Dear design office,

We sell mapping equipment by catalogue to survey firms and university departments. They ask for a twin-boom fixed-wing UAV that takes off from a short grass strip, maps for a morning and goes home in a van. We expect to sell 100 a year, in the middle of the price range: buyers compare prices, but a lost scanner costs them more than a cheap aircraft saves.

It fills the 4.5 m class, so the span is 4,500 mm. It carries 8 kg of payload. The usual instrument is a 4.5 kg laser scanner, 160 mm long, 120 wide and 150 high, on four screws at 176 x 76 mm. Its lens barrel, 56 mm in diameter, hangs 45 mm below its base and must see the ground.

Take-off mass must stay under 35 kg. We need two hours on one filling of petrol, cruise at 80 km/h, a climb of 3 m/s and a stall below 17 m/s, all fully loaded. It must bear 3 g in gusts and turns, and touchdowns on the main wheels at 1.5 m/s. Expect dust, light rain and spilt fuel. The engine must stop by itself if the control supply fails or the autopilot calls for it.

For transport, no piece may be longer than 2.4 m. Two people put it together with ordinary hand tools, and no wiring may hang outside.

Our shop does woodwork, machining, sheet metal, welding, plastics forming, printing and laser cutting. Suppliers mould, cast, forge, extrude, wind springs, coat metal and build circuit boards for us. We have no room for laminating composites and don't plan one.

Kind regards,
Product manager, survey equipment

**Design reasoning**

**1. Masses and load cases**

- Dry and ready to fly I estimate 18.1 kg. With 8 kg of payload and 4.2 L of petrol (3.1 kg) that is 29.2 kg. Plywood and glue tend to come out heavy, so every load case uses 31 kg, or 304 N.
- The wing has about 1.6 m². At a lift coefficient of 1.4 with flaps it stalls at √(2 × 304 / (1.225 × 1.6 × 1.4)) = 15 m/s.
- Bending at 3 g, with the wing's own weight ignored, is about 450 N m at the centre and 250 N m at a joint 524 mm out.

**2. Scanner in front, engine behind**

A nose engine would blow exhaust over the lens. The engine therefore sits behind the pod and pushes, and the scanner looks down through a 70 mm hole in the belly. Two stringers 76 mm apart take its screws.

For the tail I compare two fins and a tailplane with an inverted V. The first needs three panels and usually three moving surfaces. The V needs two of each, and its ridge ties the booms into a triangle. Its panels lean 37° from level.

**3. Where the wing comes apart**

Two half wings of 2,250 mm would fit the van only with loose joiners, and their joint would lie at the centre, where the bending is 450 N m. Three pieces move the joint out to where it is 250 N m. The centre wing stays on the pod and carries the booms near its ends. Each outer wing is 2,023 mm long with its joiner.

- **Joiner:** 7075 tube, 29.9 mm outside and 26 mm inside, with 297 mm in its sleeve. Stress is 250,000 / 1,124 mm³ = 222 MPa, against a yield near 500. A 20 x 2 mm tube would reach 539 MPa.
- **Centre spar:** caps of 32 x 15 mm, beech above and spruce below, between two 3 mm plywood webs. The caps' centres lie 43 mm apart: 450 / 0.043 = 10.5 kN, over 455 mm² = 23 MPa, and 31 MPa at the outer fibre. Dry spruce crushes near 35 MPa, which would leave a margin of only 1.1, where aircraft practice asks 1.5. The upper cap is therefore beech, which crushes near 50 MPa (50 / 31 = 1.6) and weighs some 0.1 kg more.
- **Skins:** birch plywood, 0.8 mm on the centre wing and tail and 1 mm on the outer wings. The grain lies at 45°, because the skins carry the twist.
- **Booms:** 30 x 1 mm 7075 tube. The tail at 25 m/s and a lift coefficient of 0.8 gives about 64 N a boom: 64 × 1,225 / 521 mm³ = 150 MPa at the rear bolt's holes.

**4. Touching down on grass**

One arched 8 mm 7075 plate is both main legs and their spring; separate sprung legs would add pivots and sliding faces. I estimate its rate at 30 N/mm a side. At 1.5 m/s it gives 1.5 × √(31 / 60,000) = 34 mm and 1,020 N a wheel, tyres ignored. Across the bolt holes that is 1,020 × 270 / 734 mm³ = 375 MPa. Each main wheel turns on an M8 bolt of class 10.9, which sees 1,020 N × 28.6 mm = 29 N m at the bow. Alone, its thread would reach 29,200 / 26.5 mm³ = 1,100 MPa, beyond its yield of 940, so it is tightened to 20 N m and the spacers share the bending.

The propeller tip stands 118 mm off the ground (410 - 292), so 84 mm remain, less what the tyres give. A nose-high touchdown takes more, since the propeller turns 391 mm behind the axles: 391 × tan 5° = 34 mm at 5°. At 12° nothing is left, so the landing pitch has to be worked out, and the legs lengthened if it comes near that.

The nose leg has a coil spring with a 10 mm stroke. The fork multiplies it to about 40 mm at the wheel (10 × 109 / 27). About 120 N on the wheel uses it all, so a hard nose landing goes solid into the 12 mm deck. Whether the deck bears that must be calculated before release; if not, it needs a stiffer spring or a thicker deck.

**5. Torque at each moving surface**

All eight servos are one standard type: 2 N m at stall, 0.67 N m steady. Hinge coefficients of 0.5 for flaps and 0.35 for the rest are assumed.

| Axis | Needs | Steady | Stall |
|---|---|---|---|
| Flap, 18 m/s | 0.8 N m | 0.95 | 2.8 |
| Aileron, 25 m/s | 0.6 N m | 0.77 | 2.3 |
| Ruddervator, 25 m/s | 0.5 N m | 0.96 | 2.9 |
| Throttle | under 0.5 N m | 0.59 | 1.8 |

Steering has 2.4 N m at stall. With 66 mm of trail that holds 36 N of side load on the nose tyre: enough to steer while rolling, not to force a standing wheel round.

**6. Engine, fuel and the automatic stop**

A 60 cc twin gives 5 N m at 8,500 rpm, or 4.5 kW, though its 23 x 10 inch propeller will hold it to less. With a lift-to-drag ratio of 8 and a propeller efficiency of 55%, a 3 m/s climb at 22 m/s needs (304 / 8 × 22 + 304 × 3) / 0.55 = 3.2 kW. The 4.2 L tank allows 2.1 L an hour for two hours.

The 16 Ah servo pack lasts 16 / 5.4 = 3 hours; a second two-hour flight that morning needs it recharged or changed. The ignition has its own pack, and its current runs through a relay that the control supply holds closed. If that supply fails, or the autopilot drops its signal, the engine stops.

**7. Making 100 a year**

- **Pod, hatch and cowl:** formed ABS and polycarbonate. Injection tools for a 1.2 m pod would never pay at this volume. Each half needs draft and a trimmed edge.
- **Frames, ribs, webs and trays:** laser-cut plywood that locates itself by slots and tabs, so few jigs are needed.
- **Spar caps and leading edges:** spruce, but beech for the centre wing's upper cap, from grooved or rebated moulding where the section is constant.
- **Wing tips, boom sockets and tail fittings:** printed PA12. Their shapes are awkward and need no tools.
- **Main bow:** laser-cut and rolled cold. The knees have an inside radius of 80 mm, so the outer fibre stretches 8 / 168 = 4.8%.
- **Nose gear, hubs, spacers and tail weights:** turned and milled; a supplier winds the nose spring.
- **Bought:** engine, propeller, tank, tyres, bearings, servos, hinges, latches, batteries and electronics. The distribution board and the rubber lens sleeve are our own designs; suppliers build the one and mould the other.

**8. Wires that part with the airframe**

Tail leads run inside the booms. Plugs part the wiring under the boom sockets' caps, at the wing roots and between wing and pod. The cable from the distribution board to the ignition is screened and runs to starboard, away from the throttle's. The fuel vent loops above the tank and ends below the pod.

**9. Assembly**

1. Glue the pod's frames, decks and rails, solder in the wing feeds, then bond the pod halves round them and the lens sleeve.
2. Fit bow, wheels and nose gear.
3. Fit engine, tank, avionics, batteries and trays. Build each outer wing and tail panel on its spar, and close its upper skin only when the control surfaces are hung and their hinges screwed down. Bond a tail weight into each tail sleeve before its boom goes in.
4. Bolt on the centre wing with four M6 screws. Add cowl and propeller.
5. Slide the booms, with the tail, into their sockets. Fit two bolts each, join the plugs and close the caps.
6. Slide on each outer wing and tighten its one lock screw. Latch the hatch.

For service, the hatch opens over batteries, avionics and payload. Each wing and tail servo comes out on its own cover with four screws, once its rod is unscrewed.

**10. Check against the brief**

| Target | Verdict |
|---|---|
| Span 4,500 mm | Met |
| Payload 8 kg | Balance not shown yet, even with at most 4.5 kg on the front tray and the rest on the shelf: the scanner and 3.5 kg count as 4.5 + 3.5 / 2 = 6.25 kg, and the tail weights raise the limit to 5.5 + 0.78 = 6.28 kg. Estimated masses can't vouch for 0.03 kg, so the tail weights may have to grow. Without them the scanner would leave 2 kg for the shelf, 6.5 kg in all. Light payloads need more ballast; first aircraft to be weighed |
| Scanner's size, screws and view | Met looking down; the nose tyre enters the view from about 19° ahead of straight down. The field of view needed must be asked of the buyer; a wider one means moving the nose leg |
| Under 35 kg | Met by estimate, 29.2 kg; first aircraft to be weighed |
| Two hours, 80 km/h, 3 m/s climb | To be tested, with the take-off and landing runs on grass; the buyer has yet to say how short the strip is |
| Stall below 17 m/s | 15 m/s by calculation; to be tested |
| 3 g | Joiner and centre spar hold by calculation, the spar's beech cap with a margin of 1.6; wing to be load-tested |
| Touchdown at 1.5 m/s | Bow holds a single one by calculation, 375 MPa against a yield near 500, the axle bolts only with their spacers' help. The bolts' share of the bending and the bow's fatigue at its holes are still to be calculated, and axle or plate thickened if they fall short; to be drop-tested |
| Dust, light rain, fuel | Sponge seal along the hatch's sides and petrol-proof paint. The hatch's 1.1 mm seam at the nose and rear, the 1.5 mm gap round the nose leg and the firewall's 10 mm holes round the thinner cables and hose still need seals, and the bare ABS keel strips need the paint. The lens hole would leave the belly open, so a rubber sleeve leads from it up to the scanner's barrel and leaves 0.1 mm round it. Petrol swells the natural rubber that the model gives this sleeve, so it must be moulded in nitrile rubber; to be tested |
| Engine stop | Provided; to be tested |
| No piece over 2.4 m | Met, 2,023 mm |
| Hand tools | Met: 2.5 and 3 mm hex keys and a cross-head screwdriver; assembly by two people to be tried |
| No outside wiring | Missed at the engine, where the leads for spark, ignition supply, crank sensor and throttle servo lie in the cowl's open cutaway; met elsewhere. A narrow sheet-metal cover must enclose each lead and leave the cylinders their air; engine cooling must be tested with all of them on |
| Middle price | Not costed; parts and labour must be priced before release |

Trade-offs I accept:

- The rear engine makes the empty aircraft tail-heavy. The tray's load plus half the shelf's must come to about 4 to 6.25 kg, so light payloads need ballast on the tray. Without the tail weights the range would be 3.3 to 5.5 kg, too low for the scanner and a full shelf. They are two steel slugs, 0.25 kg together, behind the booms in the tail sleeves. Lying 1,630 mm behind the forward balance limit, they offset 0.25 × 1,630 / 520 = 0.78 kg on the tray, 520 mm ahead of it. Weighing the first aircraft must settle their length.
- Parked with neither payload nor ballast, it sits back on its tail on slopes beyond about 2°, where it would stand up to 5° without the tail weights. A trestle to put under the booms comes with it.
- Plywood and aluminium weigh more than laminate would.
- There are no wheel brakes. Spiked chocks come with it, to hold it while the engine runs up. They are lifted away at idle by stiff handles that reach ahead of the nose, since a slack cord could be drawn into the propeller; their grip at full throttle has to be tested.

The model below still gives the lens sleeve natural rubber instead of nitrile and leaves the keel strips bare. It doesn't have the seals still needed, the lead covers at the engine, the trestle or the chocks. The covers' shape and fixing still have to be worked out, and can be tried on the first aircraft. I release it only with all of these put right.

design.py (build123d, millimetres) builds the pieces and their assembly, and ends with product, the parts list, where each made piece names the folder of its shop programs. Its other words: bodies: what moves as one, the first standing still; joins: how the copies of a body hold; joints: a tree, each at 0 in the pose drawn; stops: copies that meet at the end of a range; loops: pins that close a linkage; followers: pushed along until they touch; rolls: how it runs on the floor; springs: their two ends; order: each copy with the way it comes from, and how far; show: about six seconds of the product at work; along: threaded on before the wire is fixed; bends: pressed aside as the other moves; carries: the load of its use; yearly: how many are made in a year; spec: the ratings, loads, sizes and flows of such a product; drives: what moves each axis; tools: tool points with their payload; balances: it walks, flies, swims or balances; harnesses: wires and cables with their ends, holds and runs, cut to length. Part 1 of 5:

FILE: design.py
"""Twin-boom pusher UAV with an inverted V-tail, 4500 mm span. X runs aft from the nose, Y to starboard, Z up."""
import math
from bisect import bisect
from collections import namedtuple
from functools import cache
from itertools import accumulate

from build123d import *


SIDES = (1, -1)  # starboard, port
LOW = (Align.CENTER, Align.CENTER, Align.MIN)
HIGH = (Align.CENTER, Align.CENTER, Align.MAX)
GLUE = 0.1  # bond line
PLY, FRAME_PLY, PLATE_PLY, HARD_PLY, PAD_PLY = 3, 4, 6, 9, 12

# Pod: x, half width, keel, crown, widest line, fullness above and below it
POD_ROWS = [
    (0, 5, 349, 365, 357, 2, 2), (4, 20, 330, 388, 357, 2, 2), (15, 38, 312, 412, 358, 2, 2),
    (40, 58, 292, 443, 361, 2, 2.1), (80, 77, 274, 477, 365, 2, 2.2), (140, 94, 260, 512, 371, 2.1, 2.3),
    (210, 105, 253, 538, 378, 2.2, 2.4), (300, 111, 251, 555, 386, 2.3, 2.4), (400, 112, 253, 559, 395, 2.3, 2.4),
    (550, 112, 259, 559, 410, 2.4, 2.4), (700, 112, 264, 560, 422, 2.5, 2.4), (850, 112, 269, 562, 426, 3, 2.4),
    (1000, 111, 274, 559, 426, 3.2, 2.4), (1110, 108, 278, 553, 426, 3.2, 2.4), (1215, 103, 283, 546, 426, 3, 2.4),
    (1260, 100, 286, 542, 426, 3, 2.4)]
POD_WALL = 1.5
POD_END, PARTING = 1215, 0.09  # each half ends this short of the centre plane
POD_INSIDE = POD_WALL + 0.15
SEAM_NOSE, SEAM_CORNER, SEAM_SLANT = 363, (655, 427), 31  # the hatch's seam: height at the nose, rear corner, lean of its rear edge
SEAM_SLOPE = (SEAM_CORNER[1] - SEAM_NOSE) / SEAM_CORNER[0]
SEAM_GAP, SEAM_R = 1.1, 11
SEAL, SEAL_XS = 1.5, (80, 640)  # sponge strip in the seam, which the latches squeeze to its gap
SEAM = Plane((0, 0, SEAM_NOSE), x_dir=(1, 0, SEAM_SLOPE), z_dir=(-SEAM_SLOPE, 0, 1))
LATCH_X, LATCH_Z, LATCH_REACH = 622, 412, 13.2
BAIL_X, BAIL_Z, BAIL_WIRE, LEVER_Z, LATCH_OPEN = -4.2, 3.6, 1.6, 5, 150
BAIL_PULL, BAIL_BOW = 0.4, 1.5  # the shut latch stretches its bowed bail and the walls by this much
LATCH_HOLES, CATCH_HOLES = ((-6.5, 0), (-17, 0)), ((6, -4.25), (6, 4.25))
PEG_D, PEG_Z, HOOP_X, HATCH_SLIDE = 8, 392, 560, 700
SHOULDER = ((0, 75), (45, 62), (80, 36), (102, 13), (113, 3), (119.4, 0))  # y, and how far the fairing's nose is drawn forward there
SHOULDER_BROW = ((0, 792), (20, 790), (40, 779.5), (60, 756.5), (80, 734), (95, 720))  # y, x
COWL_ROWS = [
    (1085, 109, 277, 544, 426, 3, 2.4), (1150, 106, 280, 547, 426, 3, 2.4), (1215, 103, 283, 545, 426, 3, 2.4),
    (1270, 99, 287, 529, 422, 2.8, 2.4), (1330, 91, 296, 512, 417, 2.6, 2.4), (1385, 78, 314, 497, 412, 2.3, 2.3),
    (1410, 66, 331, 486, 410, 2.1, 2.1), (1424, 52, 352, 467, 410, 2, 2), (1430, 34, 376, 444, 410, 2, 2),
    (1433, 16, 394, 426, 410, 2, 2)]
COWL_END, FAIRING_WALL = 1416, 1.4
COWL_CUTAWAY = ((1286, 230), (1241, 410), (1241, 464), (1300, 460), (1365, 446), (1470, 446), (1470, 230))  # x, z: leaves cylinders and silencers in the open air
BLISTER_AT, BLISTER_WAY, BLISTER_HALF, BLISTER_R = (1307, 76, 485), (1, -0.11, -0.3), 92, 27
SCALLOP_X, SCALLOP_Z, SCALLOP_R, SCALLOP_DEPTH = 1105, 425, 40, 16  # in each side of the pod; it leads cooling air in behind the cowl's edge
KEEL_STRIP, KEEL_STRIPS = (32, 1), ((75, 304), (390, 1015), (1093, 1205))  # lap the halves' seam inside: width, thickness; from x, to x
BOSS_PLANS = ((0.2, 92, 132, 10), (40, 170, 156, 40))  # the belly's boss round the bow's pads: height above the bow, length, width, corner
BOSS_RIB = (4, 18)  # across the boss between the pads: thickness, height
CLEAT, CLEAT_GIRTHS = (18, 18, 18), (0.2, 0.37, 0.65)  # the cowl's blocks on the firewall, and how far up its side they lie

# Pod frames: front face, thickness, top (None: up to the crown), floor and ceiling of the window, width of the ring
Frame = namedtuple("Frame", "x t top floor ceiling ring", defaults=[22])
NOSE_FRAME, CABIN_FRAME, MID_FRAME = Frame(70, FRAME_PLY, 408, None, None), Frame(240, FRAME_PLY, 389, 335, 600), Frame(450, FRAME_PLY, 410, 309, 600)
HOOP_FRAME, WING_FRAME = Frame(742, FRAME_PLY, None, 309, 600), Frame(831.5, FRAME_PLY, None, 309, 497)
GEAR_FRAME, AFT_FRAME = Frame(1016, PLATE_PLY, 510, 330, 492, 34), Frame(1086, PLATE_PLY, 510, 330, 492, 34)
FIREWALL = Frame(POD_END - HARD_PLY, HARD_PLY, 515.5, None, None)
LOOM_Z, FEED_Z, LOOM_NOTCH = 365, 475, 9  # notches that the looms lie in
LOOM_ZS = {frame: (LOOM_Z, FEED_Z) if frame in (HOOP_FRAME, WING_FRAME) else (LOOM_Z,)
           for frame in (CABIN_FRAME, MID_FRAME, HOOP_FRAME, WING_FRAME, GEAR_FRAME, AFT_FRAME)}
SILL_W, SILL_NOSE_Y, TAB = 14, 52, 40
STRINGER, STRINGER_Y, STRAP_REBATE, FLOOR_Z = (15, 10), 38, (36, 1.5), 312
DECK_Z, DECK_SLOT_Y, BEARER_W = 312, 56, 22
PAYLOAD_BOARD, AVIONICS_BOARD, TANK_BOARD, BATTERY_BOARD = (247, 447, 130), (458, 694, 150), (698, GEAR_FRAME.x, 100), (88, 232, 132)  # from x, to x, width
SHELF, SHELF_EARS = (522, 690, 184), (572, 650, 214)  # its ears lie on the sills
PAYLOAD_X, PAYLOAD, PORT_D = 347, (160, 120, 150), 70  # a survey scanner that looks down through the belly
LENS_SLEEVE = (41, 262), (28.1, 276, 290), 2  # flange on the belly: radius, top; lip round the lens barrel: radius, foot, top; wall
TANK_X, TANK, TANK_PAD, TANK_STRAPS, STRAP = 885, (260, 140, 135), 3, (790, 950), (20, 1.2)
TANK_NIPPLES = ((0, 345), (30, 446), (-30, 425))  # feed, vent under the roof, fill
FILLER_AT, VENT_X = (895, 480), 1150  # the filler is in the port side, above a full tank; the vent in the keel
FEED_HOLE, IGNITION_HOLE, THROTTLE_HOLE = (0, 385), (14, 420), (-30, 315)  # in the firewall
BATTERY_X, BATTERY, BATTERY_WIDTHS, BATTERY_SOCKET_Z = 162, (130, 55), (68, 26), 40  # servo and ignition packs
XT60, XT30 = (8.2, 15.7, 8.4), (6.2, 10.4, 5.4)  # the packs' sockets, for Amass plugs
PCB_X, PCB, PCB_HOLES, PCB_LIFT = 645, (70, 120, 1.6), (60, 110), 6
AUTOPILOT = ((545, 0), (44, 84, 16), ((13, -10, 10), (13, 12, 4), (-13, -30, 6), (-13, 30, 5), (-13, 0, 4)))  # place, size, JST GH sockets (x, y, pins), the last a spare I2C
GPS, RADIO, PAD = ((481, -35), (38, 38, 14), ((12, 5, 6),)), ((481, 30), (30, 50, 12), ((8, 0, 5),)), 3
GPS_LIFT = 140
SWITCH_XS, SWITCH_Z, SWITCH, SWITCH_DEPTH, SWITCH_TAGS = (510, 555), 396, (29, 19, 20), 28, 19  # on the starboard side

# Sections, in parts of the chord: each side is a chain of Bezier curves and straights (poles, degrees) from the leading edge aft
WING_TOP = (((0, .029), (0, .073), (.11, .135), (.3, .135), (.48, .135), (.688, .081), (1, 0)), (3, 2, 1))
WING_BOTTOM = (((0, .029), (0, .006), (.05, 0), (.17, 0), (1, 0)), (3, 1))
TAIL_TOP = (((0, 0), (0, .026), (.09, .046), (.3, .046), (.6, .046), (.64, .046), (.676, .0414), (1, 0)), (3, 1, 2, 1))
TAIL_BOTTOM = (tuple((u, -v) for u, v in TAIL_TOP[0]), TAIL_TOP[1])
CENTRE_SKIN, OUTER_SKIN, TAIL_SKIN = 0.8, 1, 0.8
NOSE_PART, NOSE_LAP = 0.012, 6  # the skins begin at this part of the chord, and lap so far onto a spruce leading edge
EDGE_CUT = 8.3  # the trailing edge ends so many skin thicknesses short of its point
HINGE_AT = 0.75

# Wing
ROOT_CHORD, TIP_CHORD = 446, 236
WING_X, WING_Z, TIP_X, TIP_Z = 770, 516, 820, 541  # leading edge and underside, at the root and at the tip
HALF_SPAN, JOINT_Y, TIP_Y, JOINT_GAP = 2250, 524, 2212, 0.8  # the bevelled tip cap begins at TIP_Y
NOTCH_X, NOTCH_Y, NOTCH_R = 836, 120, 5.5  # the pod's shoulders fill this notch in the leading edge
SADDLE = (NOTCH_X - 0.5, WING_Z - 0.3)
SPAR_X, REAR_SPAR_X = 896, 1152
CENTRE_CAP, OUTER_CAP = (32, 15), (30, 10, 8)  # width, thickness; width at root and tip, thickness
STIFFENER, CENTRE_STIFFENERS, OUTER_STIFFENER = (6, 8), (0.49, 0.69), 0.52  # strips under the upper skins, and their parts of the chord
BOOM_RIB_Y, END_RIB_Y, RIB_TAB = 502, JOINT_Y - PLY / 2, 14
CENTRE_RIBS = (73.5, NOTCH_Y + PLY / 2, 237, 353, 468.5)
WING_RIBS = ((JOINT_Y + 3, PLATE_PLY), (610, PLY), (820, PLATE_PLY), (1090, PLY), (1370, PLY), (1650, PLY), (1930, PLY), (TIP_Y - 1.5, PLY))
JOINER, SLEEVE, CRADLE_LIP = (30, 2, 590), (32, 1, 300), 11  # tubes in the spars' boxes: diameter, wall, length
GROUND, LEAD_IN = 0.1, (0.4, 5)  # taken off each sliding diameter; depth and length of a tube's tapered end
DOWEL_X, DOWEL_Z, DOWEL, DOWEL_Y, DOWEL_SLOT = 1060, 535, (10, 1, 122), 492, (11.2, 10.1)  # the slots leave it free along the chord
LOCK_Y, LOCK_SLOT, LOCK_INSERT, INSERT_PILOT = 260, (10, 4.6), (6, 8, 10, 1.2), 5.9  # slot across the joiner; insert: core, length, flange and its height
TIP_PEGS = ((850, 555), (950, 554))
Post = namedtuple("Post", "x length foot seat bolt")  # a beech post that a wing bolt passes: its foot above the lower skin, the washer's seat
POSTS, POST_Y, POST_W, POST_BORE, BOLT_PORT = (Post(860, 34, 0, 560, 65), Post(1060, 24, PLATE_PLY, 542, 35)), 60, 24, 15, 13
WING_BOLTS = [(post.x, side * POST_Y) for post in POSTS for side in SIDES]
PLUG, ROOT_PLUG, DSUB_X, DSUB_BODY = (17, 8, 10), (962, 548), 962, 7  # six-pin plugs at the wing roots, 25 pins to the pod

# Booms and tail
BOOM, BOOM_X, BOOM_Y, BOOM_Z = (30, 1, 1440), 965, 513, 491
SOCKET_D, SOCKET_XS = 35, (880, 1195)
BOOM_BOLTS, BOOM_CABLE_X, SOCKET_SLIT, CAP_X, CAP_SPIGOT, BUNG_L, BUNG_WAY = (990, 1134), 924, 1.2, 950, 10, 16, 10
TAIL_ROOT, TAIL_APEX, TAIL_CHORD = Vector(2262, BOOM_Y, BOOM_Z), Vector(2292, 0, 876), 328
TAIL = Plane(TAIL_APEX, x_dir=(TAIL_ROOT - TAIL_APEX).cross(Vector(1, 0, 0).cross(TAIL_ROOT - TAIL_APEX)),
             z_dir=Vector(1, 0, 0).cross(TAIL_ROOT - TAIL_APEX))  # y runs down the starboard leading edge
TAIL_SKIN_YS = (40, 602)
TAIL_BAY_Y, BAY_FRAME = 397, (94, 76)
TAIL_RIBS = (TAIL_SKIN_YS[0] + PLY / 2, 200, *(TAIL_BAY_Y + k * (BAY_FRAME[1] + PLY + GLUE) / 2 for k in (-1, 1)), TAIL_SKIN_YS[1] - PLY / 2)
TAIL_SPAR_X, TAIL_SPAR_Y, TAIL_SPAR, TAIL_PEG_X, TAIL_CABLE_X = 80, 8, (12, 1, 610), 218, 175
APEX_SCREW_Y, SLEEVE_SCREW_Y, SPAR_SCREW_SEAT, APEX_STRAP = 26, 610, 11, (11, 16)  # the seat, and the raised strap's top, above the spar's axis
TAIL_BLEND = ((0, 0), (21, 11), (42, 44))  # how far down the sleeve's stub, and how far its leading edge is drawn forward there
TAIL_SLEEVE_D, TAIL_SLEEVE_XS = 34, (2243, 2480, 2600)  # front, start of the taper, tip
TAIL_WEIGHT, TAIL_WEIGHT_X = (28.4, 25), 2485  # diameter, length; its front, well behind the tail's lead

# Control surfaces and their linkages
HINGE, HINGE_GAP = (22, 20, 1.2, 4), 1.6  # leaf length, width, thickness, knuckle
HINGE_SCREW, HINGE_BLOCK = 15, (26, 6)  # each leaf's screw from the pin; length and depth of the beech block under it
HORN_T, HORN_AFT, HORN_DROP = 2, 10, 13
SERVO, SERVO_EARS, SERVO_HOLES, SERVO_MID, SERVO_DOWN = (40.4, 20, 36.7), (54.5, 2.5), (49.5, 10), -10.1, 26.7  # standard-size servo
SERVO_LEAD = (10.1, 0, -22.7)
ARM_R, ARM_TOP, ARM_T, BALL_W, BALL_D, LINK_L = 25, 17, 3, 6, 7, 20
BAY_HATCH, BAY_WINDOW, BAY_SCREWS, BAY_DEPTH = (78, 60, 1.5), (61, 52), (70, 50), 11.2

# Landing gear
# A wheel and its flanged bearings; the end gap under one flange keeps the axle bolt's pull off the balls
Wheel = namedtuple("Wheel", "tyre_d tyre_w rim_d rim_w dish axle bearing_d bearing_w race flange_d flange end_gap")
MAIN_WHEEL, NOSE_WHEEL = Wheel(138, 46, 88, 38, 14, 8, 22, 7, 12.5, 25, 1.5, 0.1), Wheel(114, 32, 58, 26, 0, 5, 11, 5, 7, 12.5, 1, 0.2)
RIM_LIP, RIM_WALL, HUB_WEB, HUB_BOSS = 2, 2.5, 3, 4
RIM_WELL, RIM_LEDGE = 4, 4  # a well between the bed's ledges keeps the tyre's foot as it swells at speed
DISH, DISH_POCKET = ((41, 0), (39, 3), (21, 10), (20, 11.5), (13, MAIN_WHEEL.dish)), (25, 5)  # radius, depth; the same of the step in the pocket behind it
TYRE_STRETCH, BEARING_PRESS = 0.025, 0.01  # a part of the bed's diameter; the seats are N7
MAIN_X, BOW_TOP, BOW_T, BOW_WIDTHS, BOW_FLAT, BOW_RADII, BOW_ANGLE, BOW_FOOT = 1054, 271, 8, (82, 52), 115, (145, 80), 55, 19  # aluminium, rolled cold to 10 thicknesses or more
BOW_TOE, BOW_CHAMFER = 26, 14
BOW_BOLTS, BOW_PAD, MAIN_SPACER, NOSE_SPACER = (44, 96), (20, 124, 51), 8, 3.9
LEG_X, LEG_D, LEG_ZS, JOURNAL_D, PISTON_D = 146, 18, (139, 285, 336), 12, 14  # foot, shoulder, top of the journal
PISTON_FOOT, STOP_PIN = (12, 117), 40  # the thinner end in the fork: diameter, top
PISTON_ZS, SPRING, STROKE, PIVOT_D, PLAY = (99, 185), (13.2, 2.6, 52), 10, 4, 0.05  # spring: outside, wire, fitted length
SPRING_COILS, SPRING_FREE, LEG_REAMED, BUSH_LEAD = 11, 55.8, 60, 0.4
FORK_Z, FORK_ARMS, FORK_H, FORK_YS, CLEVIS = 105, (27, 82), 11, (9.2, 18, 22), 12.3  # half widths: nose, inside and outside of the legs
TREAD_GAP, FORK_CROTCH_R = 6, 16  # between tread and fork, room for the tyre as it swells at speed
FORK_ANGLE = math.degrees(math.asin((FORK_Z - NOSE_WHEEL.tyre_d / 2) / FORK_ARMS[1]))
COLLAR_W, COLLAR_REACH, LINK_W, PIN_PRESS = 26, 31, 9, 0.02
BUSH_DS, BUSH_FLANGE, BUSH_PCD = (24, 48, 18), 10, 36  # body, flange, spigot
BELLY_HOLES = ((LEG_X, LEG_D + 3), (PAYLOAD_X, PORT_D), (VENT_X, 6.5))  # x, diameter: nose leg, payload, fuel vent
TILLER_R, TILLER_T, TILLER_DRIVE, STEER_X = 30, 5, (11.6, 8), 208

ENGINE_Z, ENGINE_BOLTS, STANDOFF, CYLINDER_X, HUB_X = 410, 66, (14, 40), 60, 179
ENGINE_X = POD_END + STANDOFF[1]
PROP_D, PROP_PITCH, PROP_HUB, SPINNER = 584, 254, (44, 22), (42, 40)
THROTTLE_AT, THROTTLE_R, THROTTLE_SERVO = (1322, -27, 350), 22, (1260, -10, 345)
IGNITION_Z, IGNITION, SENSOR_XS, SENSOR_TOP = 480, (34, 64, 36), (144, 158), 29


# ---------------------------------------------------------------- shapes and places shared by many pieces

def blend(rows, count):
    """Rows at even steps on curves through the given ones, which never overshoot them."""
    steps = [math.hypot(b[0] - a[0], max(abs(v - u) for u, v in zip(a[1:4], b[1:4]))) for a, b in zip(rows, rows[1:])]
    rates = [[(v - u) / h for u, v in zip(a, b)] for a, b, h in zip(rows, rows[1:], steps)]
    slopes = [rates[0], *([2 * p * q / (p + q) if p * q > 0 else 0 for p, q in zip(a, b)] for a, b in zip(rates, rates[1:])), rates[-1]]
    out = []
    for i in range(count):
        s, k = i * sum(steps) / (count - 1), 0
        while k < len(steps) - 1 and s > steps[k]:
            s, k = s - steps[k], k + 1
        t, h = s / steps[k], steps[k]
        out.append(tuple((1 + 2 * t) * (1 - t) ** 2 * a + t * (1 - t) ** 2 * h * p + t * t * (3 - 2 * t) * b + t * t * (t - 1) * h * q
                         for a, b, p, q in zip(rows[k], rows[k + 1], slopes[k], slopes[k + 1])))
    return out


def inset(rows, wall):
    """The rows of the face that lies one wall further in."""
    out = []
    for k, (x, half, keel, crown, *rest) in enumerate(rows):
        a, b = rows[max(k - 1, 0)], rows[min(k + 1, len(rows) - 1)]
        grow = [way * (b[i] - a[i]) / (b[0] - a[0]) for i, way in ((1, 1), (2, -1), (3, 1))]
        shift = wall * grow[0] / math.hypot(1, grow[0]) * (abs(grow[0]) > 0.2)
        less = [wall * math.hypot(1, g) - g * shift for g in grow]
        out.append((x + shift, half - less[0], keel + less[1], crown - less[2], *rest))
    return out


def girth(row, count=8):
    """Points (y, z) at even steps up the starboard side of a pod section."""
    _, half, keel, crown, mid, above, below = row
    quarters = []
    for high, power in ((keel - mid, below), (crown - mid, above)):
        turns = [k * math.pi / 400 for k in range(201)]
        reach = [(math.cos(t) ** power + math.sin(t) ** power).real ** (-1 / power) for t in turns]
        fine = [complex(half * r * math.cos(t), mid + high * r * math.sin(t)) for t, r in zip(turns, reach)]
        run = [0, *accumulate(abs(b - a) for a, b in zip(fine, fine[1:]))]
        spots = [(bisect(run, s := run[-1] * k / count) - 1, s) for k in range(1, count)]
        between = [fine[i] + (fine[i + 1] - fine[i]) * (s - run[i]) / (run[i + 1] - run[i]) for i, s in spots]
        quarters.append([*((p.real, p.imag) for p in between), (0, mid + high)])
    return [*quarters[0][::-1], (half, mid), *quarters[1]]


def side_edges(side, station, y, wall=0, end=1.0):
    """The top or bottom of a section at y, `wall` inside the skin, from the leading edge to `end` of the chord."""
    (points, degrees), (x0, z0, chord) = side, station
    (u0, v0), (u1, v1) = points[-2:]
    poles = [Vector(x0 + u * chord, y, z0 + v * chord) for u, v in (*points[:-1], (end, v0 + (v1 - v0) * (end - u0) / (u1 - u0)))]
    way = 1 if points[1][1] > points[0][1] else -1
    inward = [Vector(d.Z, 0, -d.X) * way for d in ((b - a).normalized() for a, b in zip(poles, poles[1:]))]
    poles = [p + (a + b) * (wall / (1 + a.dot(b))) for p, a, b in zip(poles, inward[:1] + inward, inward + inward[-1:])]
    runs = [poles[k:k + d + 1] for k, d in zip([0, *accumulate(degrees)], degrees)]
    return [Edge.make_line(*run) if len(run) == 2 else Edge.make_bezier(*run) for run in runs]


def lines(*points):
    return [Edge.make_line(a, b) for a, b in zip(points, points[1:])]


def crossing(edges, axis, value):
    """The point where a chain of edges that rises along an axis (0, 1, 2) reaches a value."""
    edge = next((e for e in edges if tuple(e @ 1)[axis] >= value), edges[-1])
    curve = edge.geom_adaptor()
    low, high = curve.FirstParameter(), curve.LastParameter()
    for _ in range(40):
        mid = (low + high) / 2
        low, high = (mid, high) if curve.Value(mid).Coord()[axis] < value else (low, mid)
    return Vector(curve.Value(low))


def between(edge, start, end):
    """The part of an edge that lies beside two points."""
    return edge.trim(*(edge.param_at_point(edge.closest_points(point)[0]) for point in (start, end)))


@cache
def pod_rows(wall):
    return inset(blend(POD_ROWS, 700), wall)


def pod_row(x, wall):
    rows = pod_rows(wall)
    k = next(k for k in range(len(rows) - 2, -1, -1) if rows[k][0] <= x)
    return tuple(a + (b - a) * (x - rows[k][0]) / (rows[k + 1][0] - rows[k][0]) for a, b in zip(rows[k], rows[k + 1]))


def flank(row, draft=0):
    """The starboard side of a pod section, from keel to crown; a forming tool has draft at both."""
    points = [Vector(row[0], y, z) for y, z in girth(row)]
    for end, way, fullness in ((0, -1, row[6]), (-1, 1, row[5])):
        points[end] += Vector(0, 0, way * 20 * draft * max(fullness - 2.55, 0))
    ways = [Vector(0, 1, draft) * (points[1] - points[0]).length, Vector(0, -1, draft) * (points[-1] - points[-2]).length]
    return Edge.make_spline(points, ways, parameters=list(range(len(points))), scale=False)


def pod_half(x, z, wall=POD_INSIDE):
    """Half the pod's width at x and z, `wall` under its outside."""
    return crossing([flank(pod_row(x, wall))], 2, z).Y


def half_body(rows, past=0, draft=0):
    """The starboard half of a lofted body; its flat side lies `past` beyond the centre plane."""
    wires = []
    for side in (flank(row, draft) for row in rows):
        skirt = [side @ 1 + (0, -past, 2 * past * draft), side @ 0 + (0, -past, -2 * past * draft)] if past else []
        wires.append(Wire([side, *lines(side @ 1, *skirt, side @ 0)]))
    return Solid.make_loft(wires)


@cache
def scallop_axis():
    """Two points on the axis of the starboard scallop: where it begins, and at the pod's end."""
    return [Vector(x, pod_half(x, SCALLOP_Z, 0) + SCALLOP_R - depth, SCALLOP_Z) for x, depth in ((SCALLOP_X, 0), (POD_END, SCALLOP_DEPTH))]


def pod_body(wall=0, past=0, draft=0):
    start, end = scallop_axis()
    return half_body(inset(blend(POD_ROWS, 56), wall), past, draft) - rod(2 * (SCALLOP_R + wall), start * 2 - end, end * 2 - start)


@cache
def pod_shell():
    """The starboard half of the pod's skin, before the hatch is parted from it."""
    return pod_body(0, 2) - pod_body(POD_WALL, 4)


def seam_z(x):
    return SEAM_NOSE + SEAM_SLOPE * x


def wing_station(y):
    """Leading edge, underside and chord of the outer wing at y."""
    part = (y - JOINT_Y) / (TIP_Y - JOINT_Y)
    return tuple(a + (b - a) * part for a, b in ((WING_X, TIP_X), (WING_Z, TIP_Z), (ROOT_CHORD, TIP_CHORD)))


Panel = namedtuple("Panel", "top bottom station place skin")
CENTRE = Panel(WING_TOP, WING_BOTTOM, lambda y: (WING_X, WING_Z, ROOT_CHORD), Location(), CENTRE_SKIN)
OUTER = Panel(WING_TOP, WING_BOTTOM, wing_station, Location(), OUTER_SKIN)
FIN = Panel(TAIL_TOP, TAIL_BOTTOM, lambda y: (0, 0, TAIL_CHORD), TAIL.location, TAIL_SKIN)

# A control surface: its ends, horn and hinges along the span, the lean of its spar, how far ahead its servo lies, the arm's angle, its throw
Surface = namedtuple("Surface", "name panel ends horn hinges lean ahead arm throw")
FLAP = Surface("Flap", OUTER, (JOINT_Y + 9, 1367), 960, (575, 790, 1010, 1315), 27, 70, 68, (0, 35))
AILERON = Surface("Aileron", OUTER, (1371, TIP_Y - 2), 1790, (1410, 1620, 1840, 2150), 10, 70, 90, (-20, 20))
RUDDERVATOR = Surface("Ruddervator", FIN, (TAIL_SKIN_YS[0] + 1.5, TAIL_SKIN_YS[1] - 1.5), TAIL_BAY_Y + ARM_TOP + 3, (85, 385, 560), 14, 98, 90, (-25, 25))
SURFACES = (FLAP, AILERON, RUDDERVATOR)


@cache
def heights(panel, x, y, wall=None):
    """Bottom and top of a panel at x and y, `wall` under its outside, or else inside its skins."""
    wall = panel.skin + GLUE if wall is None else wall
    return tuple(crossing(side_edges(side, panel.station(y), y, wall), 0, x).Z for side in (panel.bottom, panel.top))


def chord_part(panel, x, y):
    x0, _, chord = panel.station(y)
    return (x - x0) / chord


def chord_x(panel, part, y):
    x0, _, chord = panel.station(y)
    return x0 + part * chord


def lap_x(panel, y):
    """The back of the leading edge strip."""
    return chord_x(panel, NOSE_PART, y) + NOSE_LAP


def edge_x(panel, y):
    return chord_x(panel, 1, y) - EDGE_CUT * panel.skin


def hinge_x(panel, y):
    return chord_x(panel, HINGE_AT, y)


def drawn_forward(panel, forward):
    """A panel of even chord whose nose reaches further ahead."""
    top, bottom = ((tuple((u - forward / panel.station(0)[2] * (u == 0), v) for u, v in poles), degrees) for poles, degrees in panel[:2])
    return panel._replace(top=top, bottom=bottom)


def foil(panel, y, wall=0, to_x=None):
    """A panel's closed outline at y, `wall` under its outside, cut off square at to_x."""
    to_x = to_x or edge_x(panel, y)
    top, bottom = (side_edges(side, panel.station(y), y, wall) for side in (panel.top, panel.bottom))
    return Wire([*top[:-1], *lines(top[-1] @ 0, crossing(top, 0, to_x), crossing(bottom, 0, to_x), bottom[-1] @ 0), *bottom[-2::-1]])


def panel_body(panel, ys, wall=0, short=0):
    return Solid.make_loft([foil(panel, y, wall, edge_x(panel, y) - short) for y in ys], ruled=True)


def rib_outline(panel, y, from_x, to_x, wall=None):
    section = Face(foil(panel, y, panel.skin + GLUE if wall is None else wall, edge_x(panel, y) - 5))
    return Plane.XZ.offset(-y).to_local_coords(section) & patch(from_x, to_x, -100, 700)


def skin_edges(panel, side, y, to_x, wall):
    """A line `wall` deep in a skin, from the leading edge strip's shoulder to to_x."""
    shoulder = crossing(side_edges(side, panel.station(y), y), 0, chord_x(panel, NOSE_PART, y) + GLUE)
    nose, *rest = side_edges(side, panel.station(y), y, wall, chord_part(panel, to_x, y))
    return [nose.trim(nose.param_at_point(nose.closest_points(shoulder)[0]), 1), *rest]


def skin_body(panel, side, ys, to_xs):
    """The upper or lower skin between two stations."""
    wires = []
    for y, x in zip(ys, to_xs):
        outer, inner = (skin_edges(panel, side, y, x, wall) for wall in (0, panel.skin))
        wires.append(Wire([*outer, *lines(outer[-1] @ 1, inner[-1] @ 1), *inner[::-1], *lines(inner[0] @ 0, outer[0] @ 0)]))
    return Solid.make_loft(wires, ruled=True)


@cache
def surface_section(surface, y):
    """A control surface's section at y: its hinge, the middle lines of its sheets and of the fixed spar, and the room inside."""
    panel = surface.panel
    top, bottom = ((lambda wall, side=side: side_edges(side, panel.station(y), y, wall)[-1]) for side in (panel.top, panel.bottom))

    def meet(line, point, way=Vector(0, 0, 1)):
        return point + way * ((line @ 0 - point).cross(line % 0).Y / way.cross(line % 0).Y)

    middle, inside, aft = panel.skin / 2, panel.skin + GLUE, top(0) % 0
    axis = meet(top(inside + HINGE[3] / 2), Vector(hinge_x(panel, y), y, 0))
    up, edge = Vector(-aft.Z, 0, aft.X), Vector(edge_x(panel, y), y, 0)
    down = Vector(math.sin(math.radians(surface.lean)), 0, -math.cos(math.radians(surface.lean)))
    back = Vector(-down.Z, 0, down.X)
    front, rear, fixed = axis + back * 2.6, axis + back * (2.6 + PLY), axis - (3, 0, 0)
    room = rear + back * GLUE
    return {
        "axis": [axis],
        "upper skin": [meet(top(middle), axis + aft * (HINGE_GAP / 2), up), meet(top(middle), edge)],
        "lower skin": [meet(bottom(middle), meet(bottom(inside), front, down) - (0.3, 0, 0)), meet(bottom(middle), edge)],
        "spar": [meet(top(inside), rear, down) - back * (PLY / 2), meet(bottom(inside), front, down) + back * (PLY / 2)],
        "room": [meet(top(inside), room, down), meet(top(inside), edge - (10, 0, 0)), meet(bottom(inside), edge - (10, 0, 0)), meet(bottom(inside), room, down)],
        "fixed spar": [meet(side(inside), fixed) - (PLY / 2, 0, 0) for side in (top, bottom)],
        "fixed skins": [meet(top(0), axis - aft * (HINGE_GAP / 2), up), meet(bottom(0), fixed)]}


def sheet_of(surface, what, ends=None):
    """The middle plane of one of a surface's flat sheets, x along its first long edge, and its corners in that plane."""
    (a, d), (b, c) = (surface_section(surface, y)[what] for y in ends or surface.ends)
    plane = Plane(a, x_dir=b - a, z_dir=(b - a).cross(d - a))
    return plane, [tuple(plane.to_local_coords(p))[:2] for p in (a, b, c, d)]


@cache
def horn_plane(surface):
    """Square to the hinge at the horn: z along the hinge, x aft along the underside, y down. Also the underside's plane."""
    a, b = (surface_section(surface, y)["axis"][0] for y in (surface.horn, surface.horn + 100))
    p, q = (Vector(a.X - surface.ahead, y, heights(surface.panel, a.X - surface.ahead, y, 0)[0]) for y in (surface.horn, surface.horn + 10))
    under = Plane(p, z_dir=Vector(1, 0, 0).cross(q - p))
    return Plane(a, x_dir=(b - a).cross(under.z_dir), z_dir=b - a), under


@cache
def bay_of(surface):
    """In its panel: the places of a surface's servo hatch and servo, and the horn's eye in the horn's plane."""
    horn, under = horn_plane(surface)
    middle = horn.from_local_coords((-surface.ahead, 0, -ARM_TOP - 3))
    depth = under.to_local_coords(middle).Z
    hatch = Plane(middle - under.z_dir * depth, x_dir=horn.x_dir, z_dir=under.z_dir).location
    servo = horn.location * Pos(-surface.ahead - SERVO_MID, depth - BAY_DEPTH, HORN_T / 2 - ARM_TOP)
    return hatch, servo, (HORN_AFT, depth + HORN_DROP)


def hinge_places(surface):
    along = horn_plane(surface)[0].z_dir
    up = -sheet_of(surface, "upper skin")[0].z_dir
    return [surface.panel.place * Plane(surface_section(surface, y)["axis"][0], x_dir=along.cross(up), z_dir=up).location for y in surface.hinges]


def facing(point, way, x_dir=None):
    """A place at a point, with z along a way."""
    return Plane(point, x_dir=x_dir, z_dir=way).location


def sided(vector, side):
    x, y, z = vector
    return Vector(x, y * side, z)


def port(place, flat=False):
    """The place that mirrors a starboard one, for a piece that is symmetric about its own XZ plane, or a flat one turned over."""
    plane = Plane(place)
    return facing(sided(plane.origin, -1), sided(plane.z_dir, -1) * (-1 if flat else 1), sided(plane.x_dir, -1))


def twins(*places, flat=False):
    """Starboard places, then their port twins."""
    return [*places, *(port(place, flat) for place in places)]


def port_hand(part):
    """The port version of a handed piece."""
    with BuildPart() as handed:
        add(part.mirror(Plane.XZ))
    return handed.part


def corners(length, width, x=0, y=0):
    return [(x + i * length / 2, y + j * width / 2) for i in (-1, 1) for j in (1, -1)]


def patch(x0, x1, y0, y1):
    """A rectangle by its limits."""
    return Face(Wire.make_polygon([(x0, y0), (x1, y0), (x1, y1), (x0, y1)]))


def disc(x, y, d):
    return Pos(x, y) * Face(Wire.make_circle(d / 2))


def block(x0, x1, y0, y1, z0, z1):
    return Solid.make_box(x1 - x0, y1 - y0, z1 - z0, Plane((x0, y0, z0)))


def rounded(points, radius):
    """A polygon with all corners rounded."""
    face = Face(Wire.make_polygon(points))
    return face.fillet_2d(radius, face.vertices())


def rod(d, start, end):
    way = Vector(end) - Vector(start)
    return Solid.make_cylinder(d / 2, way.length, Plane(start, z_dir=way))


# ---------------------------------------------------------------- pod

def hatch_outline(gap=0):
    """The hatch opening in side view, or the hatch, which is `gap` smaller."""
    lean = math.tan(math.radians(SEAM_SLANT))
    x = SEAM_CORNER[0] - gap * (math.hypot(1, lean) - lean)
    face = Face(Wire.make_polygon([(-30, seam_z(-30) + gap), (x, seam_z(x) + gap), (x + 170 * lean, seam_z(x) + gap + 170), (-30, seam_z(x) + gap + 170)]))
    return face.fillet_2d(SEAM_R - gap, [face.vertices().sort_by(Axis.X)[-2]])


def saddle_outline():
    """Where the centre wing sits, in side view."""
    return rounded([SADDLE, (POD_END + 40, SADDLE[1]), (POD_END + 40, 600), (SADDLE[0], 600)], 3)


LATCH_STUDS = [(LATCH_X, LATCH_Z + along, 2.7) for along, _ in LATCH_HOLES]


def pod_holes(side):
    """x, z and diameter of the holes in the pod's side: latch studs, and the switches to starboard or the filler to port."""
    return LATCH_STUDS + ([(x, SWITCH_Z, 12.2) for x in SWITCH_XS] if side > 0 else [(*FILLER_AT, 10.2)])


def gear_opening():
    """In side view: the belly is cut away between the frames that carry the bow's pads."""
    top = crossing([flank(pod_row(AFT_FRAME.x, POD_INSIDE))], 1, BOW_PAD[1] / 2).Z + 3
    return rounded([(GEAR_FRAME.x + GEAR_FRAME.t - 0.3, 230), (AFT_FRAME.x + 0.3, 230), (AFT_FRAME.x + 0.3, top), (GEAR_FRAME.x + GEAR_FRAME.t - 0.3, top)], 3)


HATCH_HOLES = [(LATCH_X + across, LATCH_Z + LATCH_REACH + along, 3.6) for along, across in CATCH_HOLES]  # oversize, to set the latch's pull


def make_pod_half(side):
    with BuildPart() as half:
        add(pod_shell() & block(-10, POD_END - GLUE, PARTING, 200, 0, 700))
        with BuildSketch(Plane.XZ):
            add([hatch_outline(), saddle_outline(), gear_opening()])
            for x, z, d in pod_holes(side):
                with Locations((x, z)):
                    Circle(d / 2)
        extrude(amount=200, both=True, mode=Mode.SUBTRACT)
        with BuildSketch():
            add([disc(x, 0, d) for x, d in BELLY_HOLES])
        extrude(amount=FLOOR_Z, mode=Mode.SUBTRACT)
    return half.part if side > 0 else port_hand(half.part)


def keel_arc(x, wall):
    """The pod's bottom at x, `wall` under its outside."""
    side = flank(pod_row(x, wall))
    edge = crossing([side], 1, KEEL_STRIP[0] / 2)
    return Edge.make_three_point_arc(sided(edge, -1), side @ 0, edge)


def make_keel_strip(xs):
    sections, count = [], (xs[1] - xs[0]) // 25
    for k in range(count + 1):
        under, over = (keel_arc(xs[0] + (xs[1] - xs[0]) * k / count, POD_INSIDE + t) for t in (0, KEEL_STRIP[1]))
        sections.append(Face(Wire([under, *lines(under @ 1, over @ 1), over, *lines(over @ 0, under @ 0)])))
    with BuildPart() as strip:
        loft(sections)
        for x, d in BELLY_HOLES:
            add(rod(d, (x, 0, 0), (x, 0, FLOOR_Z)), mode=Mode.SUBTRACT)
    return strip.part


def pod_outside(xs, gap):
    """The whole pod through some stations, grown by a gap."""
    return Solid.make_loft([Wire([side, side.mirror(Plane.XZ)]) for side in (flank(pod_row(x, -gap)) for x in xs)])


def make_lens_sleeve():
    """Rubber, bonded to the belly round the payload's port; it widens downward, so that it stays out of the lens's view"""
    (flange, ledge), (lip, foot, top), wall = LENS_SLEEVE
    r = PORT_D / 2
    with BuildPart() as sleeve:
        with BuildSketch(Plane.XZ):
            Polygon((r, 240), (flange, 240), (flange, ledge), (r + 0.6, ledge), (lip + wall, foot + 0.4), (lip + wall, top), (lip, top), (lip, foot), (r, ledge - 4), align=None)
        revolve(axis=Axis.Z)
        add(Pos(X=-PAYLOAD_X) * pod_outside(range(PAYLOAD_X - 50, PAYLOAD_X + 51, 20), -POD_INSIDE), mode=Mode.INTERSECT)
    return sleeve.part


def make_belly_boss():
    """Fairs the bow's pads into the belly."""
    with BuildPart() as boss:
        for wall, mode in ((0, Mode.ADD), (FAIRING_WALL, Mode.SUBTRACT)):
            for rise, length, width, corner in BOSS_PLANS:
                with BuildSketch(Plane((MAIN_X, 0, BOW_TOP + rise + wall))):
                    RectangleRounded(length - wall / 2, width - 1.5 * wall, corner)
            loft(mode=mode)
        add(pod_outside(range(MAIN_X - 100, MAIN_X + 101, 25), GLUE), mode=Mode.SUBTRACT)
        with Locations((MAIN_X, 0, BOW_TOP + FAIRING_WALL)):
            Box(BOSS_RIB[0], BOSS_PLANS[0][2], BOSS_RIB[1], align=LOW)
            with GridLocations(BOW_BOLTS[0], 0, 2, 1):
                Box(BOW_PAD[0] + 0.6, BOW_PAD[1] + 0.6, 6, mode=Mode.SUBTRACT)
    return boss.part


def make_hatch():
    with BuildPart() as hatch:
        add(pod_shell())
        with BuildSketch(Plane.XZ):
            add(hatch_outline(SEAM_GAP))
            for x, z, d in HATCH_HOLES:
                with Locations((x, z)):
                    Circle(d / 2, mode=Mode.SUBTRACT)
        extrude(amount=-200, mode=Mode.INTERSECT)
        mirror(about=Plane.XZ)
    return hatch.part


def pod_section(x0, x1, wall=POD_INSIDE):
    """The section, as (y, z), that fits the pod from x0 to x1."""
    a, b = pod_row(x0, wall), pod_row(x1, wall)
    side = flank((0, min(a[1], b[1]), max(a[2], b[2]), min(a[3], b[3]), (a[4] + b[4]) / 2, min(a[5], b[5]), min(a[6], b[6])))
    return Plane.YZ.to_local_coords(Face(Wire([side, side.mirror(Plane.XZ)])))


def make_hatch_nose():
    """Bonded into the hatch; its peg enters the nose frame"""
    x = NOSE_FRAME.x
    with BuildPart() as nose:
        add(half_body([pod_row(x - ahead, POD_INSIDE) for ahead in (8, 4, 0)]) & block(0, 100, -1, 100, seam_z(x) + 3, 600))
        mirror(about=Plane.XZ)
        with BuildSketch(Plane.YZ):
            add(rounded([(-55, PEG_Z + 12), (55, PEG_Z + 12), (22, PEG_Z + 56), (-22, PEG_Z + 56)], 8))
        extrude(amount=x, mode=Mode.SUBTRACT)
        add(rod(PEG_D - 0.2, (x - 1, 0, PEG_Z), (x + 8, 0, PEG_Z + 9 * SEAM_SLOPE)))
        chamfer(nose.edges().filter_by(GeomType.CIRCLE).sort_by(Axis.X)[-1], 1.5)
    return nose.part


def make_hatch_hoop():
    with BuildPart() as hoop:
        with BuildSketch(Plane.YZ):
            add(pod_section(HOOP_X, HOOP_X + FRAME_PLY))
            add(pod_section(HOOP_X, HOOP_X, POD_WALL + SILL_W), mode=Mode.SUBTRACT)
            add(patch(-200, 200, 0, seam_z(HOOP_X + FRAME_PLY) + PLATE_PLY / 2 + 0.05), mode=Mode.SUBTRACT)
        extrude(amount=FRAME_PLY)
    return hoop.part


def sill_edge(x):
    return min(pod_half(x, seam_z(x) + k * PLATE_PLY / 2) for k in (-1, 1))


def ring_edge(frame, z):
    return pod_half(frame.x + frame.t / 2, z, POD_WALL + frame.ring)


def frame_outline(frame):
    """A frame with its window and its notches for the keel strip, stringers and sills."""
    mid = frame.x + frame.t / 2
    with BuildSketch() as outline:
        add(pod_section(frame.x, frame.x + frame.t))
        if frame.top:
            add(patch(-200, 200, frame.top, 700), mode=Mode.SUBTRACT)
        if frame.floor:
            add(pod_section(mid, mid, POD_WALL + frame.ring) & patch(-200, 200, frame.floor, frame.ceiling), mode=Mode.SUBTRACT)
            add(patch(-TANK_BOARD[2] / 2 - 3, TANK_BOARD[2] / 2 + 3, frame.floor, frame.floor + 30), mode=Mode.SUBTRACT)
        if any(x0 < mid < x1 for x0, x1 in KEEL_STRIPS):
            half = KEEL_STRIP[0] / 2 + 0.3
            add(patch(-half, half, 0, FLOOR_Z) - pod_section(frame.x, frame.x + frame.t, POD_INSIDE + KEEL_STRIP[1]), mode=Mode.SUBTRACT)
        if STRINGER_XS[0] < mid < STRINGER_XS[1]:
            with Locations([(side * STRINGER_Y, FLOOR_Z - STRINGER[1] / 2) for side in SIDES]):
                Rectangle(STRINGER[0] + GLUE, STRINGER[1] + GLUE, mode=Mode.SUBTRACT)
        if frame != NOSE_FRAME:
            inner = min(sill_edge(x) for x in (frame.x, frame.x + frame.t)) - SILL_W - GLUE
            with Locations([(side * (inner + 20), seam_z(mid)) for side in SIDES]):
                Rectangle(40, PLATE_PLY + frame.t * SEAM_SLOPE + GLUE, mode=Mode.SUBTRACT)
    return outline.sketch


TAB_SLOTS = {NOSE_FRAME: (DECK_Z, PAD_PLY), CABIN_FRAME: (DECK_Z, PAD_PLY), WING_FRAME: (WING_Z - PLATE_PLY, PLATE_PLY),
             GEAR_FRAME: (FLOOR_Z, FRAME_PLY + 0.2)}  # underside and thickness of the plate; the tank tray slides in
SEAT_TAB_Y, SEAT_TAB = 70, 24
TEE_NUTS = {3: (4.3, 12, 6), 4: (5.5, 15, 6), 5: (6.5, 17, 8), 6: (7.5, 19, 7)}  # thread: barrel, flange, height


def make_frame(frame):
    with BuildPart() as part:
        with BuildSketch(Plane.YZ):
            add(frame_outline(frame))
            for z in LOOM_ZS.get(frame, ()):
                add([disc(side * (ring_edge(frame, z) + LOOM_NOTCH / 4), z, LOOM_NOTCH) for side in SIDES], mode=Mode.SUBTRACT)
            if frame in TAB_SLOTS:
                z, t = TAB_SLOTS[frame]
                with Locations((0, z + t / 2)):
                    Rectangle(TAB + GLUE, t + GLUE, mode=Mode.SUBTRACT)
            if frame in (GEAR_FRAME, AFT_FRAME):
                with Locations([(side * SEAT_TAB_Y, frame.top) for side in SIDES]):
                    Rectangle(SEAT_TAB, 2 * PLATE_PLY - 1)
            if frame == WING_FRAME:
                with Locations([(side * POST_Y, WING_Z - PLATE_PLY) for side in SIDES]):
                    Rectangle(BEARER_W + GLUE, PAD_PLY + 4, align=(Align.CENTER, Align.MAX), mode=Mode.SUBTRACT)
            if frame == NOSE_FRAME:
                with Locations((0, PEG_Z + 0.3)):
                    Circle(PEG_D / 2 + 0.25, mode=Mode.SUBTRACT)
                with Locations((0, 352)):
                    SlotOverall(90, 34, mode=Mode.SUBTRACT)
        extrude(amount=frame.t)
    return part.part


IGNITION_SCREWS = [(0, IGNITION_Z + k * (IGNITION[2] / 2 + 6)) for k in (-1, 1)]
BRACKET_SCREWS = [(THROTTLE_SERVO[1] - 12, THROTTLE_SERVO[2] + k * 9) for k in (-1, 1)]


def make_firewall():
    with BuildPart() as wall:
        with BuildSketch(Plane.YZ):
            add(frame_outline(FIREWALL))
            (start, end), r = scallop_axis(), SCALLOP_R + POD_INSIDE
            with Locations([(side * end.Y, SCALLOP_Z) for side in SIDES]):
                Ellipse(r / (end - start).normalized().X, r, mode=Mode.SUBTRACT)
            for d, spots in ((TEE_NUTS[5][0], corners(ENGINE_BOLTS, ENGINE_BOLTS, 0, ENGINE_Z)), (2.2, IGNITION_SCREWS + BRACKET_SCREWS), (10, (FEED_HOLE, IGNITION_HOLE, THROTTLE_HOLE))):
                with Locations(*spots):
                    Circle(d / 2, mode=Mode.SUBTRACT)
        extrude(amount=FIREWALL.t)
    return wall.part


def make_sill():
    """The side rail, in the seam's plane; it stands above the seam as the hatch's lip"""
    stretch = math.hypot(1, SEAM_SLOPE)
    xs = [NOSE_FRAME.x + NOSE_FRAME.t + 0.4, *range(90, 300, 20), *range(300, 1200, 40), POD_END - 0.4]
    outer = [(x * stretch, min(sill_edge(x - 0.3), sill_edge(x))) for x in xs]
    inner = [(u, y - SILL_W) for u, y in outer if u > CABIN_FRAME.x - 15]
    with BuildPart() as sill:
        with BuildSketch():
            with BuildLine():
                Spline(outer)
                Spline(inner)
                Line(outer[-1], inner[-1])
                Polyline(inner[0], (inner[0][0], SILL_NOSE_Y), (outer[0][0], SILL_NOSE_Y), outer[0])
            make_face()
            with Locations([spot for spot in BATTERY_SCREWS if spot[1] > 0]):
                Circle(1.1, mode=Mode.SUBTRACT)
            with Locations([spot for spot in SHELF_SCREWS if spot[1] > 0]):
                Circle(TEE_NUTS[3][0] / 2, mode=Mode.SUBTRACT)
            with Locations((182, 77)):
                SlotOverall(60, 18, rotation=8, mode=Mode.SUBTRACT)
        extrude(amount=PLATE_PLY / 2, both=True)
    return sill.part


BATTERY_SCREWS = corners(118, 118, BATTERY_X - 2)
SHELF_SCREWS = [(x, side * 103) for side in SIDES for x in (582, 640)]
PAYLOAD_SCREWS = corners(PAYLOAD[0] + 16, 2 * STRINGER_Y, PAYLOAD_X)
AVIONICS_SCREWS = [(x, side * STRINGER_Y) for x in (511, 596) for side in SIDES]
TANK_SCREWS = [(708, side * STRINGER_Y) for side in SIDES]
BALLAST_NUTS = [(PAYLOAD_X + k * 62, 0) for k in (-1, 1)]
STRINGER_XS = (CABIN_FRAME.x, GEAR_FRAME.x + GEAR_FRAME.t)
STRINGER_PILOTS = sorted({x for x, _ in PAYLOAD_SCREWS + AVIONICS_SCREWS + TANK_SCREWS})


def make_stringer():
    with BuildPart() as stringer:
        with BuildSketch(Plane.XZ):
            add(patch(*STRINGER_XS, -STRINGER[1] / 2, STRINGER[1] / 2))
            with Locations([(x, STRINGER[1] / 2) for x in TANK_STRAPS]):
                Rectangle(STRAP_REBATE[0], 2 * STRAP_REBATE[1], mode=Mode.SUBTRACT)
        extrude(amount=STRINGER[0] / 2, both=True)
        with Locations([(x, 0) for x in STRINGER_PILOTS]):
            Hole(1)
    return stringer.part


BUSH_BOLTS = corners(*[BUSH_PCD / math.sqrt(2)] * 2)

def make_nose_deck():
    x0, x1 = NOSE_FRAME.x + NOSE_FRAME.t, CABIN_FRAME.x
    edge = [(x, pod_half(x, DECK_Z)) for x in (x0 + (x1 - x0) * k / 8 for k in range(9))]
    with BuildPart() as deck:
        with BuildSketch():
            with BuildLine():
                Spline(edge)
                Polyline(edge[-1], (x1, 0), (x0, 0), edge[0])
            make_face()
            mirror(about=Plane.XZ)
            add(patch(NOSE_FRAME.x, x1 + CABIN_FRAME.t, -TAB / 2, TAB / 2))
            with Locations((LEG_X, 0)):
                Circle(BUSH_DS[2] / 2 + GLUE, mode=Mode.SUBTRACT)
                with Locations(BUSH_BOLTS):
                    Circle(2.25, mode=Mode.SUBTRACT)
            with Locations((STEER_X + SERVO_MID, 0)):
                Rectangle(SERVO[0] + 0.5, SERVO[1] + 0.5, mode=Mode.SUBTRACT)
                with Locations(corners(*SERVO_HOLES)):
                    Circle(1.1, mode=Mode.SUBTRACT)
            with Locations([(STEER_X, side * DECK_SLOT_Y) for side in SIDES]):
                SlotOverall(48, 24, mode=Mode.SUBTRACT)
        extrude(amount=PAD_PLY)
    return deck.part


def make_bow_pad():
    """A cross block whose whole side is glued to a frame, which takes the roll of a landing on one wheel"""
    with BuildPart() as pad:
        Box(*BOW_PAD, align=HIGH)
        with GridLocations(0, BOW_BOLTS[1], 1, 2):
            CounterBoreHole(3.3, TEE_NUTS[6][0] / 2, TEE_NUTS[6][2])
    return pad.part


DSUB_WINDOW = (11.2, 42.2)


def make_wing_seat():
    x0, x1 = WING_FRAME.x + WING_FRAME.t, FIREWALL.x
    edge = [(x, pod_half(x, SADDLE[1], POD_WALL + GLUE / 2)) for x in (x0 + (x1 - x0) * k / 10 for k in range(11))]
    with BuildPart() as seat:
        with BuildSketch():
            with BuildLine():
                Spline(edge)
                Polyline(edge[-1], (x1, 0), (x0, 0), edge[0])
            make_face()
            mirror(about=Plane.XZ)
            add(patch(WING_FRAME.x, x0 + 1, -TAB / 2, TAB / 2))
            for x, length in ((892, 80), (1090, 200)):
                with Locations((x, 0)):
                    RectangleRounded(length, 2 * POST_Y - 30, 15, mode=Mode.SUBTRACT)
            with Locations([(frame.x + frame.t / 2, side * SEAT_TAB_Y) for frame in (GEAR_FRAME, AFT_FRAME) for side in SIDES]):
                Rectangle(PLATE_PLY + GLUE, SEAT_TAB + GLUE, mode=Mode.SUBTRACT)
            with Locations(WING_BOLTS):
                Circle(TEE_NUTS[6][0] / 2, mode=Mode.SUBTRACT)
            with Locations((DSUB_X, 0)):
                Rectangle(*DSUB_WINDOW, mode=Mode.SUBTRACT)
        extrude(amount=PLATE_PLY)
    return seat.part


def make_wing_bearer():
    """Doubles the seat under a front wing bolt, and hooks under the wing frame's crown"""
    with BuildPart() as bearer:
        with BuildSketch():
            add(patch(WING_FRAME.x, GEAR_FRAME.x - GLUE / 2, -BEARER_W / 2, BEARER_W / 2))
            add(disc(POSTS[0].x, 0, TEE_NUTS[6][0]), mode=Mode.SUBTRACT)
        extrude(amount=-PAD_PLY)
    return bearer.part


def make_cleat():
    with BuildPart() as cleat:
        Box(*CLEAT, align=HIGH)
        Hole(1.1)
    return cleat.part


def board_outline(board, screws):
    with BuildSketch() as outline:
        with Locations(((board[0] + board[1]) / 2, 0)):
            RectangleRounded(board[1] - board[0], board[2], 6)
        with Locations(screws):
            Circle(1.6, mode=Mode.SUBTRACT)
    return outline.sketch


def make_payload_board():
    """Without a payload, ballast is bolted to its two tee nuts"""
    with BuildPart() as board:
        with BuildSketch():
            add(board_outline(PAYLOAD_BOARD, PAYLOAD_SCREWS))
            add([disc(PAYLOAD_X, 0, PORT_D - 10), *(disc(x, y, TEE_NUTS[6][0]) for x, y in BALLAST_NUTS)], mode=Mode.SUBTRACT)
        extrude(amount=PLATE_PLY)
    return board.part


def make_payload_shelf():
    """Takes the part of the payload that would be too heavy for the nose"""
    middle = (SHELF[0] + SHELF[1]) / 2
    with BuildPart() as shelf:
        with BuildSketch():
            add(board_outline(SHELF_EARS, SHELF_SCREWS))
            with Locations((middle, 0)):
                RectangleRounded(SHELF[1] - SHELF[0], SHELF[2], 6)
            with Locations(corners(90, 160, middle)):
                SlotOverall(STRAP[0] + 5, 4, mode=Mode.SUBTRACT)  # for straps
        extrude(amount=FRAME_PLY)
    return shelf.part


def make_receiver_stand():
    """Lifts the satellite receiver's aerial above the payload, and its compass away from the power leads"""
    with BuildPart() as stand:
        with BuildSketch(Plane.XZ):
            r = GPS[1][0] / 2
            Polygon((7, 0), (r, 0), (r, 2), (9, 8), (9, GPS_LIFT - 8), (r, GPS_LIFT - 2), (r, GPS_LIFT), (7, GPS_LIFT), align=None)
        revolve(axis=Axis.Z)
    return stand.part


def make_avionics_board():
    with BuildPart() as board:
        with BuildSketch():
            add(board_outline(AVIONICS_BOARD, AVIONICS_SCREWS))
            with Locations((PCB_X, 0)):
                RectangleRounded(56, 50, 8, mode=Mode.SUBTRACT)
                with Locations(corners(*PCB_HOLES)):
                    Circle(1.7, mode=Mode.SUBTRACT)
        extrude(amount=PLY)
    return board.part


def make_tank_board():
    with BuildPart() as board:
        with BuildSketch():
            add(board_outline(TANK_BOARD, TANK_SCREWS))
            add(patch(GEAR_FRAME.x, GEAR_FRAME.x + GEAR_FRAME.t - 0.5, 0.3 - TAB / 2, TAB / 2 - 0.3))  # slides into the frame
            with Locations((TANK_X - 85, 0), (TANK_X + 45, 0)):
                SlotOverall(90, 46, mode=Mode.SUBTRACT)
        extrude(amount=FRAME_PLY)
    return board.part


def make_battery_board():
    with BuildPart() as board:
        with BuildSketch():
            add(board_outline(BATTERY_BOARD, BATTERY_SCREWS))
            with Locations([(BATTERY_X, side * (sum(BATTERY_WIDTHS) / 2 + 1.5)) for side in SIDES]):
                Rectangle(STRAP[0] + 2, 3, mode=Mode.SUBTRACT)
        extrude(amount=PLY)
    return board.part


def make_foam_pad(length, width, thickness):
    with BuildPart() as pad:
        with BuildSketch():
            RectangleRounded(length, width, 3)
        extrude(amount=thickness)
    return pad.part


def notch_outline(x, y):
    return rounded([(WING_X - 60, -y), (x, -y), (x, y), (WING_X - 60, y)], NOTCH_R)


def shoulder_body(wall):
    """The wing's nose, drawn forward more and more toward the pod's crown."""
    wires = []
    for y, forward in [*((-y, forward) for y, forward in SHOULDER[:0:-1]), *SHOULDER]:
        panel = drawn_forward(CENTRE, forward)
        sink = heights(panel, NOTCH_X, 0, 0)[1] - heights(CENTRE, NOTCH_X, 0, 0)[1]
        panel = panel._replace(station=lambda _: (WING_X, WING_Z - sink, ROOT_CHORD))
        wires.append(foil(panel, y * (1 - wall / NOTCH_Y), wall, 1100 - wall))
    return Solid.make_loft(wires)


def make_shoulder_fairing():
    with BuildPart() as fairing:
        add(shoulder_body(0))
        extrude(notch_outline(NOTCH_X - 0.5, NOTCH_Y - 0.3), amount=600, mode=Mode.INTERSECT)
        add(shoulder_body(FAIRING_WALL) - block(600, 1200, -45, 45, 400, 600), mode=Mode.SUBTRACT)  # solid over the crown
        with BuildSketch():  # ends the feather edge where it is still 1 mm thick
            with BuildLine():
                brow = Spline([*((x, -y) for y, x in SHOULDER_BROW[:0:-1]), *((x, y) for y, x in SHOULDER_BROW)])
                Line(brow @ 0, brow @ 1)
            make_face()
        extrude(amount=600, mode=Mode.SUBTRACT)
        add(pod_outside(range(690, 851, 20), 2 * GLUE), mode=Mode.SUBTRACT)
    return fairing.part


def blister(wall):
    with BuildPart() as bulge:
        with BuildSketch():
            Ellipse(BLISTER_HALF - 2 * wall, BLISTER_R - wall)
            split(bisect_by=Plane.XZ)
        revolve(axis=Axis.X)
    return Plane(BLISTER_AT, x_dir=BLISTER_WAY, z_dir=Vector(BLISTER_WAY).cross(Vector(0, 1, 0))).location * bulge.part


def cowl_body(wall=0, past=0, draft=0):
    return half_body(inset(blend(COWL_ROWS, 30), wall), past, draft)


def cowl_openings():
    """In side view: the front edge, which runs forward over the wing, and the cutaway round the engine."""
    nose, heel = ((x, heights(CENTRE, x, 0, -1.5)[1]) for x in (1080, POD_END + 1.5))
    ahead = (nose[0] - 30, nose[1] + 30 * (nose[1] - heel[1]) / (heel[0] - nose[0]))
    return [rounded([(ahead[0], 240), (heel[0], 240), heel, ahead], 3), rounded(COWL_CUTAWAY[::-1], 16)]


@cache
def cowl_seats(x=POD_END + CLEAT[0] / 2):
    """Places on the cowl's outside for its screws"""
    side = flank(min(blend(COWL_ROWS, 900), key=lambda row: abs(row[0] - x)))
    return [facing((x, *tuple(side @ part)[1:]), (side % part).cross(Vector(1, 0, 0)), (1, 0, 0)) for part in CLEAT_GIRTHS]


def make_cowl_half(side):
    with BuildPart() as half:
        add((cowl_body(0, 2) - cowl_body(POD_WALL, 4)) & block(COWL_ROWS[0][0] + 5, COWL_END, PARTING, 200, 0, 700))
        with BuildSketch(Plane.XZ):
            add(cowl_openings())
        extrude(amount=200, both=True, mode=Mode.SUBTRACT)
        with Locations(cowl_seats()):
            Cylinder(1.7, 8, mode=Mode.SUBTRACT)
    return half.part if side > 0 else port_hand(half.part)
